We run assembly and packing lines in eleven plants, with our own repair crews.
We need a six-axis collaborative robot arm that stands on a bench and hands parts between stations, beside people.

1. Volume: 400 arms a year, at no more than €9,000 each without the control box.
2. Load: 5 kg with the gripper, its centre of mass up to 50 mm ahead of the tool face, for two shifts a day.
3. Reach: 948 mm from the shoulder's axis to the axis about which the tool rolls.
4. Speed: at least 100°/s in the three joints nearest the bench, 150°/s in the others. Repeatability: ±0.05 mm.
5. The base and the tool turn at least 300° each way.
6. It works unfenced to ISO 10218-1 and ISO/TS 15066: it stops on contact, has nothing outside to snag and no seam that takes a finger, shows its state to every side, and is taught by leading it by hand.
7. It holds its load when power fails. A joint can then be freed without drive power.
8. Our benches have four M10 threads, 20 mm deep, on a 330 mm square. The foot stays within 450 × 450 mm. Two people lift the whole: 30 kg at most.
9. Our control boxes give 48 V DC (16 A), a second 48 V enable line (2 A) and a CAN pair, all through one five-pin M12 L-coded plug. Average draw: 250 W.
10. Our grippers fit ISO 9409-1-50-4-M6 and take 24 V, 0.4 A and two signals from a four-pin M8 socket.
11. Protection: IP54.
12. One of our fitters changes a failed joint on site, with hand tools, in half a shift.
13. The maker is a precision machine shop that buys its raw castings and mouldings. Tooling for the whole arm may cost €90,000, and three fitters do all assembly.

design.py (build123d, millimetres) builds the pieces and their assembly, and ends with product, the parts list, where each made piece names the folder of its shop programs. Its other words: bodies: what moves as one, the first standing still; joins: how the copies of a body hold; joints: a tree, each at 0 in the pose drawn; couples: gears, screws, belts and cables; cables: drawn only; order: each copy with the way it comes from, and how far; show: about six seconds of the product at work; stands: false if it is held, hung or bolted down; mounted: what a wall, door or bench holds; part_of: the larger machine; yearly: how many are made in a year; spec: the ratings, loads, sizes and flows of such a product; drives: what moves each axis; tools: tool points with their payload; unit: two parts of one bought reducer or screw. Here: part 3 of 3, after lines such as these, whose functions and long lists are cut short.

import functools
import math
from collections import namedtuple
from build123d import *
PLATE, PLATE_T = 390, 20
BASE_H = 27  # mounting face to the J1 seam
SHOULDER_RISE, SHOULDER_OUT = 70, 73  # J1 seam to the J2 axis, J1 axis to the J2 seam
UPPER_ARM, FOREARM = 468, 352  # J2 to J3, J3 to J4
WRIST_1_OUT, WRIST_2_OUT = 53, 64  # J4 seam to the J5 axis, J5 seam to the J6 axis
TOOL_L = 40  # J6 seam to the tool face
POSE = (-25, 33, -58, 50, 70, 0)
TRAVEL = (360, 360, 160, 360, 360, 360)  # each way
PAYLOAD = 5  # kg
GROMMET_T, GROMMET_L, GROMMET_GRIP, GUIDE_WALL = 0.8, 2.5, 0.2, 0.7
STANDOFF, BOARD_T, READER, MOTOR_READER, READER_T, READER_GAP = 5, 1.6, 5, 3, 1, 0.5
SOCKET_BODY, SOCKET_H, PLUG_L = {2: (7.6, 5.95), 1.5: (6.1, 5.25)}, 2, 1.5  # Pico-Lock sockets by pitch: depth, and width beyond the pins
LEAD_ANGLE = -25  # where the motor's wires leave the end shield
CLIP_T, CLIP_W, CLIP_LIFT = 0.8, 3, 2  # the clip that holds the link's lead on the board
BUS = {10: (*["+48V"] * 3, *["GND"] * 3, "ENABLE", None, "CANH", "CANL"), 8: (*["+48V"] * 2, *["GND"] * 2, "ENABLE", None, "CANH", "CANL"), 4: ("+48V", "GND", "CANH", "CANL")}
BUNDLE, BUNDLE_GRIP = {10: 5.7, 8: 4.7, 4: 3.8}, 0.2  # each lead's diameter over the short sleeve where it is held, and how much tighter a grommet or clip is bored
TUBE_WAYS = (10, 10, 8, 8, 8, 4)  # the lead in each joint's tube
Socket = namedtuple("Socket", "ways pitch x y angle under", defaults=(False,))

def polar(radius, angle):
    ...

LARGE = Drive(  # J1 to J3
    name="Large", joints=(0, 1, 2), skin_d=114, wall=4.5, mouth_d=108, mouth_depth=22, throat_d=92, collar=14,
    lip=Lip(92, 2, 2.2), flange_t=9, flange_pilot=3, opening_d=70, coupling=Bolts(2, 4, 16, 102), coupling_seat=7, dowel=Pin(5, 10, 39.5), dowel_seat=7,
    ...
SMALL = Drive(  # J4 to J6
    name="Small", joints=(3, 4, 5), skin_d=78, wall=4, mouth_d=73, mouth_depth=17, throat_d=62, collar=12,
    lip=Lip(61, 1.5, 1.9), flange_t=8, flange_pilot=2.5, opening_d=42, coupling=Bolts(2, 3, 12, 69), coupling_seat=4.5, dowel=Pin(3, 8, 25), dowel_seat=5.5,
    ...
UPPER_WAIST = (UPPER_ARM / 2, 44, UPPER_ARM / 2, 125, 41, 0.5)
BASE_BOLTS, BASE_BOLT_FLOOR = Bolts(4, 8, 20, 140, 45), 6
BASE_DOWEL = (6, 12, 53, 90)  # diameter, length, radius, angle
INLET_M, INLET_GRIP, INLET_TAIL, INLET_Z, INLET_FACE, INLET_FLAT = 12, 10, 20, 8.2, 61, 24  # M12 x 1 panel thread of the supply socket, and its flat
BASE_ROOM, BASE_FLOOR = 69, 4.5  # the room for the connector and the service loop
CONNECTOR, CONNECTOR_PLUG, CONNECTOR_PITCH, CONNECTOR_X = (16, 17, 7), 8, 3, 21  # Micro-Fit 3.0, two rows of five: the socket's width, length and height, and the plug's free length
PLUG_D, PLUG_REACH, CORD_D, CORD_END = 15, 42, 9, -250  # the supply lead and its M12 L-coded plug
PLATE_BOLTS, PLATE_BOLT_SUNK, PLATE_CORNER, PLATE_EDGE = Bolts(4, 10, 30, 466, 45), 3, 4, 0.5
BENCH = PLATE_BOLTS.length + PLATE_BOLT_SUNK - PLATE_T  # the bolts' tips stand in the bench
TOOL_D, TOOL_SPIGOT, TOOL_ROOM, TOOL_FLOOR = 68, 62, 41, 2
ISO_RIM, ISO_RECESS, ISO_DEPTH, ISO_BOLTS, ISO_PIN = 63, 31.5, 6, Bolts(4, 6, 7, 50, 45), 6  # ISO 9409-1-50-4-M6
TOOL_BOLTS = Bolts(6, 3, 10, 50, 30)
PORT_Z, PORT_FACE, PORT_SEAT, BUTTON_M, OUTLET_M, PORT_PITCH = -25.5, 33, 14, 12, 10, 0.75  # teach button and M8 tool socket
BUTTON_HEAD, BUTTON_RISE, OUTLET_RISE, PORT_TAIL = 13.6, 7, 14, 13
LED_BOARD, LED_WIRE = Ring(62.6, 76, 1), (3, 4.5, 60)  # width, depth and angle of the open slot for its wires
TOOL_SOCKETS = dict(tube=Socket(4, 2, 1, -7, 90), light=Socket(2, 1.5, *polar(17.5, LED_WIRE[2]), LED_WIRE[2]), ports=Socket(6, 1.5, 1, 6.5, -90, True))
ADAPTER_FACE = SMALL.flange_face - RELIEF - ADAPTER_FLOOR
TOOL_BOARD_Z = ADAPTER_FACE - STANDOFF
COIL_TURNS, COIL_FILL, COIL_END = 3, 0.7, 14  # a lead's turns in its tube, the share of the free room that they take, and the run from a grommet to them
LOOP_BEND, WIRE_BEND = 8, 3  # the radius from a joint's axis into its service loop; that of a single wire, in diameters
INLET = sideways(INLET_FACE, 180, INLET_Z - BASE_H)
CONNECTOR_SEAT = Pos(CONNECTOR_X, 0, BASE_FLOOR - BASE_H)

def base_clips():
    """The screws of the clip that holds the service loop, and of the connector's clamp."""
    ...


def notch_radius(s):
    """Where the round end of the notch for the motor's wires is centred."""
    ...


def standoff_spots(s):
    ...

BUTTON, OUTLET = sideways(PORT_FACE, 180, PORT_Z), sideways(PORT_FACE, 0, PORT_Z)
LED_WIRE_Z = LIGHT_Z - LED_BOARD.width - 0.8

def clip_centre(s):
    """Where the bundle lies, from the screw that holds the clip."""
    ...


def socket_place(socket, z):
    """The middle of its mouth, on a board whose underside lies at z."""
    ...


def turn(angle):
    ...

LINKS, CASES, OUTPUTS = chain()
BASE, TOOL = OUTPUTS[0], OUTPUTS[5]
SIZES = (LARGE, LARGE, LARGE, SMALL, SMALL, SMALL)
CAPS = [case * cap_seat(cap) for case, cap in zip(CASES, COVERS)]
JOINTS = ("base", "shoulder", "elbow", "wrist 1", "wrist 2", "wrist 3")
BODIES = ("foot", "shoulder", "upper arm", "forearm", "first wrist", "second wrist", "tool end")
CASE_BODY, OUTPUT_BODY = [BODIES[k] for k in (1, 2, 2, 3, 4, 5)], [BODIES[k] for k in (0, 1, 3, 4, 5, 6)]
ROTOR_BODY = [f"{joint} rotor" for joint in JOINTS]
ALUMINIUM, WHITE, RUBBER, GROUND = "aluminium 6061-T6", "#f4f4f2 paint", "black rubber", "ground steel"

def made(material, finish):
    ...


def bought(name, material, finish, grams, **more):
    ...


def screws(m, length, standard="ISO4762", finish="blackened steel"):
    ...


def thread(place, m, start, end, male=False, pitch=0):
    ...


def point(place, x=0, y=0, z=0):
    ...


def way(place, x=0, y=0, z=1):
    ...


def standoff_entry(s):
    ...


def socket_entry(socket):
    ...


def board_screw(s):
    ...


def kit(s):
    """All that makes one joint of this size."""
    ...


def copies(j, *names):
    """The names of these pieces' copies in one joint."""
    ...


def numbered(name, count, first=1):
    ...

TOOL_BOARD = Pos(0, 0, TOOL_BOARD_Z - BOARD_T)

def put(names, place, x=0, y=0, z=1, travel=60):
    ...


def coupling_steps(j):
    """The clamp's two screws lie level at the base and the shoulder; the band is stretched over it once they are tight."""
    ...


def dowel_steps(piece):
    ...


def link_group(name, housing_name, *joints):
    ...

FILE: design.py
def order():
    board = [{"put": ["Tool board-1"]}, put(["Tool tube socket-1", "Tool light socket-1"], TOOL), put("Tool ports socket-1", TOOL, z=-1)]
    flange = [{"put": ["Tool flange-1"]}, put("Teach button-1", TOOL * BUTTON), put("Tool outlet-1", TOOL * OUTLET)]
    tool = [{"put": ["Tool adapter-1"]}, *dowel_steps("Tool adapter-1"), put(numbered("Tool standoff", 3), TOOL, z=-1), {"group": "tool board", "steps": board}, put("@tool board", TOOL, z=-1),
            put(numbered("Tool board screw", 3), TOOL, z=-1), put("LED board-1", TOOL, z=-1), put("Light ring-1", TOOL, z=-1), {"group": "tool flange", "steps": flange},
            put("@tool flange", TOOL, z=-1), put(numbered("Tool screw", TOOL_BOLTS.count), TOOL)]
    steps = [{"put": ["Mounting plate-1"]}, put(numbered("Plate bolt", 4) + numbered("Base dowel", 2), BASE), put("Base-1", BASE), put(numbered("Base bolt", 4), BASE),
             *dowel_steps("Base-1"), put("Supply inlet-1", BASE * INLET), put("Supply plug-1", BASE * INLET),
             put(["Base connector-1", "Base lead clip-1"], BASE), put("Connector clamp-1", BASE), put(numbered("Base clip screw", 2), BASE),
             link_group("shoulder", "Shoulder housing-1", 0), put("@shoulder", BASE), *coupling_steps(0),
             link_group("upper arm", "Upper arm-1", 1, 2), put("@upper arm", OUTPUTS[1]), *coupling_steps(1)]
    for j, name, piece in ((2, "forearm", "Forearm-1"), (3, "first wrist", "First wrist housing-1"), (4, "second wrist", "Second wrist housing-1")):
        steps += [link_group(name, piece, j + 1), put(f"@{name}", OUTPUTS[j], z=-1), *coupling_steps(j)]
    steps += [{"group": "tool end", "steps": tool}, put("@tool end", TOOL, z=-1), *coupling_steps(5)]
    for j, cap in enumerate(CAP_NAMES):
        steps += [put(cap, CAPS[j]), put(cap_screw_names(j), CAPS[j])]
    return steps


COUPLED = ("Base-1", "Shoulder housing-1", "Forearm-1", "First wrist housing-1", "Second wrist housing-1", "Tool adapter-1")
CAP_NAMES = ("Shoulder cap-1", "Arm cap-1", "Arm cap-2", "Forearm cap-1", "Wrist cap-1", "Wrist cap-2")


def cap_screw_names(j):
    return numbered(f"{SIZES[j].name} cap screw", 3, 3 * SIZES[j].joints.index(j) + 1)


def bodies():
    carried = {name: [] for name in (*BODIES, *ROTOR_BODY)}
    for body, piece in zip(BODIES[1:], ("Shoulder housing-1", "Upper arm-1", "Forearm-1", "First wrist housing-1", "Second wrist housing-1")):
        carried[body].append(piece)
    carried["tool end"] += [f"{name}-1" for name in ("Tool adapter", "Light ring", "Tool flange", "Tool board", "LED board", "Teach button", "Tool outlet", *(f"Tool {socket} socket" for socket in TOOL_SOCKETS))]
    carried["tool end"] += numbered("Tool standoff", 3) + numbered("Tool board screw", 3) + numbered("Tool screw", TOOL_BOLTS.count)
    for j, s in enumerate(SIZES):
        carried[CASE_BODY[j]] += [CAP_NAMES[j], *cap_screw_names(j)]
        for name, kind in kit(s).items():
            carried[kind.bodies[j]] += copies(j, name)
    return carried


def joins():
    pairs = [("cable tube", "output hub", "press"), ("mounting pin", "gear case", "press"), ("spline pin", "gear case", "press"),
             ("shaft seal", "bearing housing", "press"), ("tube seal", "motor shaft", "press"), ("front bearing inner ring", "motor shaft", "press"), ("rear bearing inner ring", "motor shaft", "press"),
             ("grommet", "output flange", "press"), ("tool grommet", "output flange", "press"), ("board grommet", "drive board", "press"), ("narrow board grommet", "drive board", "press"),
             ("stator", "motor case", "glue"), ("rotor", "motor shaft", "glue"),
             ("reader", "drive board", "solder"), ("motor reader", "drive board", "solder"), *((f"{name} socket", "drive board", "solder") for name in LARGE.sockets)]
    listed = [[piece, copies(j, other)[0], how] for j in range(6) for name, other, how in pairs for piece in copies(j, name)]
    listed += [[*copies(j, "thermal pad", "heat bridge"), "glue"] for j in LARGE.joints]
    listed += [[dowel, piece, "press"] for j, piece in enumerate(COUPLED) for dowel in copies(j, "dowel")] + [["Connector clamp-1", "Base connector-1", "clamp"]]
    return listed + [[f"Tool {name} socket-1", "Tool board-1", "solder"] for name in TOOL_SOCKETS] + [["LED board-1", "Tool adapter-1", "glue"]] + \
        [[dowel, "Mounting plate-1", "press"] for dowel in numbered("Base dowel", 2)]


# ================================================================ wiring
# A stop of a run of wires: the body that carries it, a place, a spot and a heading in that place, and at a plug the y of each core, and the step between its two tiers.
Stop = namedtuple("Stop", "body place spot heading row tiers", defaults=(None, 0))
X, Y, Z, BACK, FRONT = (1, 0, 0), (0, 1, 0), (0, 0, 1), (-1, 0, 0), (0, 0, -1)
POWER_D, SIGNAL_D, THIN_D = 1.5, 1, 0.8  # 0.5, 0.25 and 0.14 mm2
CORES = {"+48V": (POWER_D, "red"), "GND": (POWER_D, "black"), "ENABLE": (SIGNAL_D, "orange"), "CANH": (SIGNAL_D, "yellow"), "CANL": (SIGNAL_D, "green")}

def wires(cores, stops):
    """Cores (diameter, colour) that lie in a row at a plug, and in a round bundle elsewhere."""
    runs, side, step, ring = [[] for _ in cores], Vector(way(stops[0].place, *Y)), max(d for d, _ in cores) + 0.1, len(cores) - (len(cores) > 6)
    lay = [polar(step / 2 / math.sin(math.pi / ring), 180 + 360 * k / ring) for k in range(ring) if ring > 1] + [(0, 0)]
    headings = [Vector(way(stop.place, *stop.heading)) for stop in stops]
    for stop, last, heading in zip(stops, [headings[0], *headings], headings):
        centre = Vector(point(stop.place, *stop.spot))
        side = (side - (last + heading) * side.dot(heading) / (1 + last.dot(heading))).normalized()
        for k, run in enumerate(runs):
            offset = side * lay[k][0] + heading.cross(side) * lay[k][1]
            if stop.row:
                offset = Vector(way(stop.place, *Y)) * stop.row[k] + Vector(way(stop.place)) * stop.tiers * (k % 2 - 0.5)
            run.append([stop.body, [round(v, 2) for v in centre + offset], [round(v, 3) for v in heading]])
    return [{"d": d, "finish": f"{colour} plastic", "through": run} for (d, colour), run in zip(cores, runs)]


def bus(ways, stops):
    """A lead with one core for each contact in use of its smaller plug; a stop's row is that plug's socket."""
    nets = [(net, BUS[ways][:k].count(net)) for k, net in enumerate(BUS[ways]) if net]
    rows = [stop._replace(row=[(BUS[stop.row.ways].index(net) + n - (stop.row.ways - 1) / 2) * stop.row.pitch for net, n in nets]) if isinstance(stop.row, Socket) else stop for stop in stops]
    return wires([CORES[net] for net, _ in nets], rows)


def inside(j, spot, heading):
    return Stop(CASE_BODY[j], CASES[j], spot, heading)


def plug(j, name, heading, row=None):
    socket = SIZES[j].sockets[name]
    return Stop(CASE_BODY[j], CASES[j] * socket_place(socket, SIZES[j].board_z), (PLUG_L, 0, SOCKET_H / 2 + 0.1), heading, row or socket)


def backward(stops):
    return [stop._replace(heading=tuple(-v for v in stop.heading)) for stop in stops[::-1]]


def rounded(body, place, corners, radius):
    """Stops along straight runs, with each corner between them bent to the radius."""
    corners, stops = [Vector(corner) for corner in corners], []
    for last, corner, following in zip(corners, corners[1:], corners[2:]):
        into, out = (corner - last).normalized(), (following - corner).normalized()
        half = math.radians(into.get_angle(out)) / 2
        leg, sag = radius * math.tan(half), radius / math.cos(half) - radius
        stops += [(corner - into * leg, into), (corner + (out - into).normalized() * sag, into + out), (corner + out * leg, out)]
    return [Stop(body, place, tuple(spot), tuple(heading)) for spot, heading in stops]


def wound(body, place, radius, start, end, z0, z1, step=45):
    """Stops on an arc or a helix about the z of a place."""
    steps, heading = math.ceil(abs(end - start) / step), (0, radius * math.radians(end - start), z1 - z0)
    return [Stop(body, place * turn(start + (end - start) * k / steps), (radius, 0, z0 + (z1 - z0) * k / steps), heading) for k in range(steps + 1)]


def through(j):
    """From the output flange, in a slack coil along the tube, gripped in the board, and over into its socket."""
    s, bundle = SIZES[j], BUNDLE[TUBE_WAYS[j]]
    socket, top = s.sockets["tube"], s.board_z + BOARD_T
    coil = wound(CASE_BODY[j], CASES[j], COIL_FILL * (s.tube.bore - bundle) / 2, 0, 360 * COIL_TURNS, COIL_END, s.board_z - COIL_END, 90)
    return [Stop(OUTPUT_BODY[j], OUTPUTS[j], (0, 0, s.flange_face - GROMMET_T), Z), *coil, inside(j, (0, 0, top - GROMMET_L), Z), inside(j, (0, 0, top + GROMMET_T), Z),
            inside(j, (0.3 * socket.x, 0.4 * socket.y, top + GROMMET_T + BUNDLE[socket.ways]), (0.3, 1, 0)), plug(j, "tube", BACK)]


def service_loop(j, start, end):
    """Beyond the output flange: round the joint's axis between two angles, inward on a smaller arc, and on through the tube."""
    s, body, sense = SIZES[j], OUTPUT_BODY[j], math.copysign(1, end - start)
    z, curl = s.flange_face - GROMMET_T - LOOP_BEND, (s.loop ** 2 - LOOP_BEND ** 2) / (2 * s.loop)
    past = math.degrees(math.atan2(curl, LOOP_BEND))
    inward = wound(body, OUTPUTS[j] * turn(end) * Pos(s.loop - curl, 0), curl, 0, sense * (90 + past), z, z)
    bend = rounded(body, OUTPUTS[j] * turn(end + sense * past), [(s.loop, 0, z), (0, 0, z), (0, 0, 0)], LOOP_BEND)
    return [*wound(body, OUTPUTS[j], s.loop, start, end, z, z), *inward[1:], bend[1], *through(j)]


def over_the_board(j):
    """From the link's socket, across the board and through the clip."""
    s = SIZES[j]
    (x, y), (ahead, _, high), top = standoff_spots(s)[0], clip_centre(s), s.board_z + BOARD_T
    return [plug(j, "link", X), inside(j, ((s.sockets["link"].x + x) / 2, 0, top + high + 0.6), (0.4, 1, 0)), inside(j, (x + ahead - CLIP_W / 2, y, top + high), X),
            inside(j, (x + ahead + CLIP_W / 2, y, top + high), X)]


def round_the_motor(j, reach):
    """From a board, down between the motor and the next joint's flange."""
    s, clipped = SIZES[j], over_the_board(j)
    x, (_, y, z) = reach - GROMMET_T - LOOP_BEND, clipped[-1].spot
    return [*clipped, *rounded(CASE_BODY[j], CASES[j], [clipped[-1].spot, (x, y, z), (x, s.loop, s.rear_z)], LOOP_BEND + 2)]


def base_leads():
    """The inlet's pigtail goes through its hole with bare contacts, which are latched into the socket once the inlet is tight.
    J1's lead is plugged and clipped while the shoulder is held above the base, and its loop then lies down in the room."""
    ways, low, wall = TUBE_WAYS[0], INLET_Z - BASE_H, BASE_ROOM / 2 - BASE_FLOOR
    row, end = [(k // 2 - (ways - 2) / 4) * CONNECTOR_PITCH for k in range(ways)], (CONNECTOR[1] + CONNECTOR_PLUG) / 2
    socket, mate = (Stop("foot", BASE * CONNECTOR_SEAT * turn(90), (x, 0, CONNECTOR[2] / 2), X, row, CONNECTOR_PITCH) for x in (-end, end))
    ahead, _, high = clip_centre(LARGE)
    pigtail = [Stop("foot", BASE * INLET, (0, 0, -INLET_TAIL), FRONT), *rounded("foot", BASE, [(-INLET_FACE, 0, low), (-wall, 0, low), (*polar(wall, 210), low)], LOOP_BEND),
               *wound("foot", BASE, wall, 220, 290, low, low), socket]
    return [*bus(ways, pigtail), *bus(ways, [mate, *(Stop("foot", BASE * base_clips()[0], (x, 0, high), X) for x in (-CLIP_W, ahead + CLIP_W / 2)), *service_loop(0, 125, 255)])]


def drive_leads(j):
    """All of them lie within the motor case's circle, so that the wired drive passes its housing's throat."""
    s = SIZES[j]
    body, r, motor = CASE_BODY[j], s.stator_d / 2 - s.stator_rim - 1.2, s.sockets["motor"]
    side, under = math.hypot(s.sockets["brake"].x, s.sockets["brake"].y) + PLUG_L + WIRE_BEND * THIN_D, s.board_z - 1.1

    def up_to(name, half):
        return [Stop(body, CASES[j] * turn(s.sockets[name].angle), (side, 0, under - WIRE_BEND * THIN_D), Z, (half, -half)), plug(j, name, BACK, (-half, half))]

    def phase(y, run):
        """Up through the notch, along the rim, and round into the plug."""
        angle, x = LEAD_ANGLE + run.angle, motor.x + PLUG_L + WIRE_BEND * s.wire
        corners = [(*polar(r, angle), s.winding_top), (*polar(run.r, angle), run.low), (x, run.y, run.high), (x, y, under), (motor.x, y, under)]
        return [inside(j, corners[0], (*polar(run.r - r, angle), run.low - s.winding_top)), *rounded(body, CASES[j], corners, WIRE_BEND * s.wire)]

    spread, notch = motor.ways // 3 * motor.pitch, CASES[j] * turn(LEAD_ANGLE - 3.5)
    phases = [wire for colour, y, run in zip(("brown", "black", "grey"), (-spread, 0, spread), s.phases) for wire in wires([(s.wire, colour)], phase(y, run))]
    coil = [Stop(body, CASES[j] * turn(s.sockets["brake"].angle), (s.brake_d / 2, 0, s.brake_z + s.brake_disc + 3.5), X, (0.75, -0.75)), *up_to("brake", 0.75)]
    sensor = [Stop(body, notch, (min(r, notch_radius(s)), 0, s.winding_top), Z), Stop(body, notch, (notch_radius(s), 0, s.brake_z + 1), (0.2, 0, 1)), *up_to("thermistor", 1.5)]
    return [*phases, *wires([(THIN_D, "blue")] * 2, coil), *wires([(THIN_D, "white")] * 2, sensor)]


def tool_leads():
    """The leads that cross a parting lie in a loop, long enough to be plugged with the parts held apart."""
    def stop(place, spot, heading, row=None):
        return Stop("tool end", TOOL * place, spot, heading, row)

    def socket(name, row=None):
        return stop(TOOL_BOARD * socket_place(TOOL_SOCKETS[name], 0), (PLUG_L, 0, SOCKET_H / 2 + 0.1), X, row or TOOL_SOCKETS[name])

    def loop(radius, start, end, z0, z1):
        steps = abs(end - start) // 90
        return [stop(turn(start + (end - start) * k / steps), (radius, 0, z0 + (z1 - z0) * k / steps), (0, math.copysign(1, end - start), 0)) for k in range(steps + 1)]

    slot, thin, floor = turn(LED_WIRE[2]), (THIN_D, "white"), ISO_DEPTH + TOOL_FLOOR - TOOL_L
    return [*bus(4, [socket("tube"), *loop(8, 90, 360, TOOL_BOARD_Z + 4.5, ADAPTER_FACE + 0.5), stop(Location(), (3, 4, ADAPTER_FACE), (-1, -0.5, 0)), *through(5)]),
            *wires([thin] * 2, [socket("light", (-0.75, 0.75)), stop(slot, (TOOL_SPIGOT / 2, 0, LED_WIRE_Z), X), stop(slot, (TOOL_SPIGOT / 2 + 4, 0, LED_WIRE_Z + 0.4), X)]),
            *wires([thin] * 2, [socket("ports", (2.25, 3.75)), *loop(11, -45, 135, PORT_Z + 1.5, floor + 1.5), stop(BUTTON, (0, 0, -PORT_TAIL - 8), (0, 0.3, 1)), stop(BUTTON, (0, 0, -PORT_TAIL - 4), Z)]),
            *wires([thin] * 4, [socket("ports", (-3.75, -2.25, -0.75, 0.75)), *loop(11, -90, -270, PORT_Z + 1, floor + 4), stop(OUTLET, (0, 0, -PORT_TAIL), Z)])]


def cables():
    inlet, waist = BASE * INLET, (UPPER_WAIST[1] + UPPER_WAIST[3]) / 2
    lead = [["foot", point(inlet, z=PLUG_REACH), way(inlet)], ["foot", [-PLATE / 2, 0, BENCH + PLATE_T + CORD_D / 2 + 1], [-1, 0, -0.25]], ["foot", [CORD_END, 0, BENCH + CORD_D / 2], BACK]]
    forearm = [*over_the_board(3), inside(3, (70, 6, 68), (1, 0, -0.4)), inside(3, (FOREARM / 2, 0, 56), X), Stop("forearm", OUTPUTS[2], (70, 12, -50), (-1, 0.15, 0.3))]
    large, small = LARGE.sockets["link"].ways, SMALL.sockets["link"].ways
    return [{"d": CORD_D, "finish": RUBBER, "through": lead},
            *base_leads(),
            *bus(large, [*round_the_motor(0, SHOULDER_OUT + LARGE.flange_face), *service_loop(1, -90, -360)]),
            *bus(large, [*over_the_board(1), inside(1, (UPPER_ARM / 2, 0, waist), X), *backward(over_the_board(2))]),
            *bus(small, [*forearm, *service_loop(2, 90, 270)]),
            *bus(small, [*round_the_motor(4, WRIST_1_OUT + SMALL.flange_face), *service_loop(3, 90, -180)]),
            *bus(small, [*round_the_motor(5, WRIST_2_OUT + SMALL.flange_face), *service_loop(4, 90, -180)]),
            *tool_leads(), *(lead for j in range(6) for lead in drive_leads(j))]


def axis(j):
    return way(CASES[j], z=1 if j < 3 else -1)


def show():
    poses = [((-40, -20, -80, 10, 90, 0), 1.5), ((-40, -45, -85, 40, 90, 90), 0.8), ((-40, -5, -105, 20, 90, 90), 0.7), ((50, 5, -75, -20, 10, -90), 1.4),
             ((50, -45, -85, 40, 90, -270), 1.1), (POSE, 1.6)]
    return [{"move": {joint: angle - rest for joint, angle, rest in zip(JOINTS, pose, POSE)}, "seconds": seconds} for pose, seconds in poses]


def pieces():
    casting, cover = made("aluminium A356", WHITE), made("PC-ABS", "#f4f4f2 plastic")
    listed = {
        "Mounting plate": made(ALUMINIUM, "polished aluminium"), "Base": made(ALUMINIUM, WHITE), "Shoulder housing": casting, "Upper arm": casting, "Forearm": casting,
        "First wrist housing": casting, "Second wrist housing": casting, "Shoulder cap": cover, "Arm cap": cover, "Forearm cap": cover, "Wrist cap": cover,
        "Tool adapter": made(ALUMINIUM, "aluminium"), "Light ring": made("acrylic", "#4fe3dc plastic"), "Tool flange": made("aluminium 7075-T6", "aluminium"),
        "Tool board": made("FR4", "green"), "LED board": made("FR4", "white"),
        "Plate bolt": dict(screws(*PLATE_BOLTS[1:3]), hosted=True), "Base bolt": screws(*BASE_BOLTS[1:3], finish="stainless steel"), "Base dowel": dict(bought="ISO2338 {}x{}".format(*BASE_DOWEL)),
        "Supply inlet": bought("circular connector M12 L, 5 pins, panel, 63 V, 16 A", "brass, nickel plated", "nickel", 18,
                               threads=[thread(Location(), INLET_M, 0, -INLET_GRIP, True, 1), thread(Location(), INLET_M, 5, 13, True, 1)]),
        "Base connector": bought(f"Micro-Fit in-line socket with latching plug, 10 ways, {CONNECTOR_PITCH} mm pitch", "PA6-GF30", "black plastic", 4),
        "Connector clamp": bought(f"screw-down flat cable clip {CONNECTOR[0]} x {CONNECTOR[2]}", "PA6", "white plastic", 0.2),
        "Base lead clip": kit(LARGE)["lead clip"].entry, "Base clip screw": screws(*board_screw(LARGE), "zinc steel"),
        "Supply plug": bought("moulded cable plug M12 L, 5 pins, straight, 63 V, 16 A", "TPU", "black plastic", 20, threads=[thread(Location(), INLET_M, 5, 13, False, 1)]),
        "Teach button": bought("teach button M12, momentary, 24 V 2 A", "stainless steel 304", "stainless steel", 7, threads=[thread(Location(), BUTTON_M, 0, -PORT_TAIL, True, PORT_PITCH)]),
        "Tool outlet": bought("circular connector M8 A, 4 pins, panel, 30 V, 3 A", "brass, nickel plated", "nickel", 7, threads=[thread(Location(), OUTLET_M, 0, -PORT_TAIL, True, PORT_PITCH)]),
        "Tool standoff": standoff_entry(SMALL), "Tool board screw": screws(*board_screw(SMALL), "zinc steel"), "Tool screw": screws(*TOOL_BOLTS[1:3]),
        **{f"Tool {name} socket": socket_entry(socket) for name, socket in TOOL_SOCKETS.items()}}
    for s in (LARGE, SMALL):
        listed.update({f"{s.name} {name}": kind.entry for name, kind in kit(s).items()}, **{f"{s.name} cap screw": screws(*s.cap_screw)})
    return {name: entry if "bought" in entry else dict(entry, folder=name.lower().replace(" ", "_")) for name, entry in listed.items()}


product = {
    "name": "Six-axis collaborative robot arm",
    "yearly": 400,
    "pieces": pieces(),
    "bodies": bodies(),
    "joins": joins(),
    "joints": [*({"name": JOINTS[j], "type": "hinge", "on": BODIES[j], "moves": BODIES[j + 1], "at": point(CASES[j]), "axis": axis(j), "range": [-TRAVEL[j] - POSE[j], TRAVEL[j] - POSE[j]]} for j in range(6)),
               *({"name": ROTOR_BODY[j], "type": "hinge", "on": CASE_BODY[j], "moves": ROTOR_BODY[j], "at": point(CASES[j], z=SIZES[j].stack_z), "axis": axis(j)} for j in range(6))],
    "couples": [{"follows": ROTOR_BODY[j], "drive": JOINTS[j], "ratio": s.ratio if j < 2 else -s.ratio, "between": copies(j, "wave generator", "flexspline"), "unit": True} for j, s in enumerate(SIZES)],
    # Rated torque is the motor's times the ratio, at 70 % efficiency, and under the gear's limit for its average torque (140 and 51 N m); the peak is the gear's, and the board's current limit.
    "drives": [{"joint": JOINTS[j], "by": copies(j, "stator", "rotor"), "rated": s.rated, "peak": s.peak, "speed": s.speed, "brake": True} for j, s in enumerate(SIZES)],
    "tools": [{"on": "Tool flange-1", "at": point(TOOL, z=-TOOL_L), "payload_kg": PAYLOAD}],
    # The control box gives two rails and a CAN pair on the inlet's five pins, and earths the base through its shell:
    #   power, 48 V behind a 16 A fuse (red, black), for the bridges and the tool; the braking chopper lies on the arm's side of its contactor, and each board has a surge clamp;
    #   enable, 48 V behind a 2 A fuse (orange), the only supply of the brakes and the gate drivers. Nothing in the arm can feed it.
    # The stop is of category 1: the drives ramp down and close their brakes while the motors still hold. Half a second later the box's safety relay opens the enable line,
    #   which closes the brakes and turns the bridges off whatever the controllers do, and by its other channel the power rail. A 35 V clamp at each coil makes its brake drop fast.
    # To free the arm without drive power, the box's release key feeds the enable line alone from its battery, and while it is held has one joint's controller open that brake.
    #   Should a controller be dead, the service button on its board does the same, once the cap is off.
    # The logic runs from either rail, so it counts a joint's turns whenever its brake can be open, and stores the count as the rails fall.
    # The bus (with CAN, yellow and green) runs from the inlet to a connector in the base, and through each tube and link to the six drive boards and the tool board.
    #   Its cores are loose, fine-stranded and PTFE-covered, and sleeved only where they are held: in a board's grommet, and beyond the joint in the next clip.
    #   Between the two they lie coiled in the tube, slide through the flange's open grommet and make a service loop. The tool's lead is held in the flange, and has the coil only.
    #   A power pole has three contacts and cores up to the elbow, and two beyond it, behind an 8 A fuse on each small board; the tool board has a 2 A fuse.
    # Drive board: a three-phase bridge with amplified shunts for its motor (large 9.2 A, 15 A peak; small 3.4 A, 8.7 A peak), by the brown, black and grey wires;
    #   a switch that pulls the brake in at 48 V, 0.15 A at most, and holds it at half that, by the blue pair; the winding's thermistor, by the white pair;
    #   5 V 0.25 A for the output's two readers; 3.3 V for the controller and the motor's reader. All three readers sit on the board.
    # Tool board: 24 V 0.5 A and two signals for the tool outlet, the teach button's input, and 24 V 40 mA for the LED board, by the white wires.
    "cables": cables(),
    # A tube's lead is threaded, given its plugs and tested on the bench, and stays with its drive. As a link goes on, the free plug passes through the coupling's bore,
    # and is latched and clipped through the cap's opening; J1's goes into the connector in the base. The order has no step for wires
    "order": order(),
    "show": show(),
    "stands": False,
    "mounted": ["Mounting plate-1", *numbered("Plate bolt", 4)],
    "part_of": "robot cell",
    # For IP54 the caps, the light ring and the couplings are bedded on a film of non-setting sealant, which isn't drawn
    "spec": {"grams": 27000, "volts": 48, "watts": 250, "ip": 54, "mates": [["Tool flange-1", "PCD 50"]]},
}
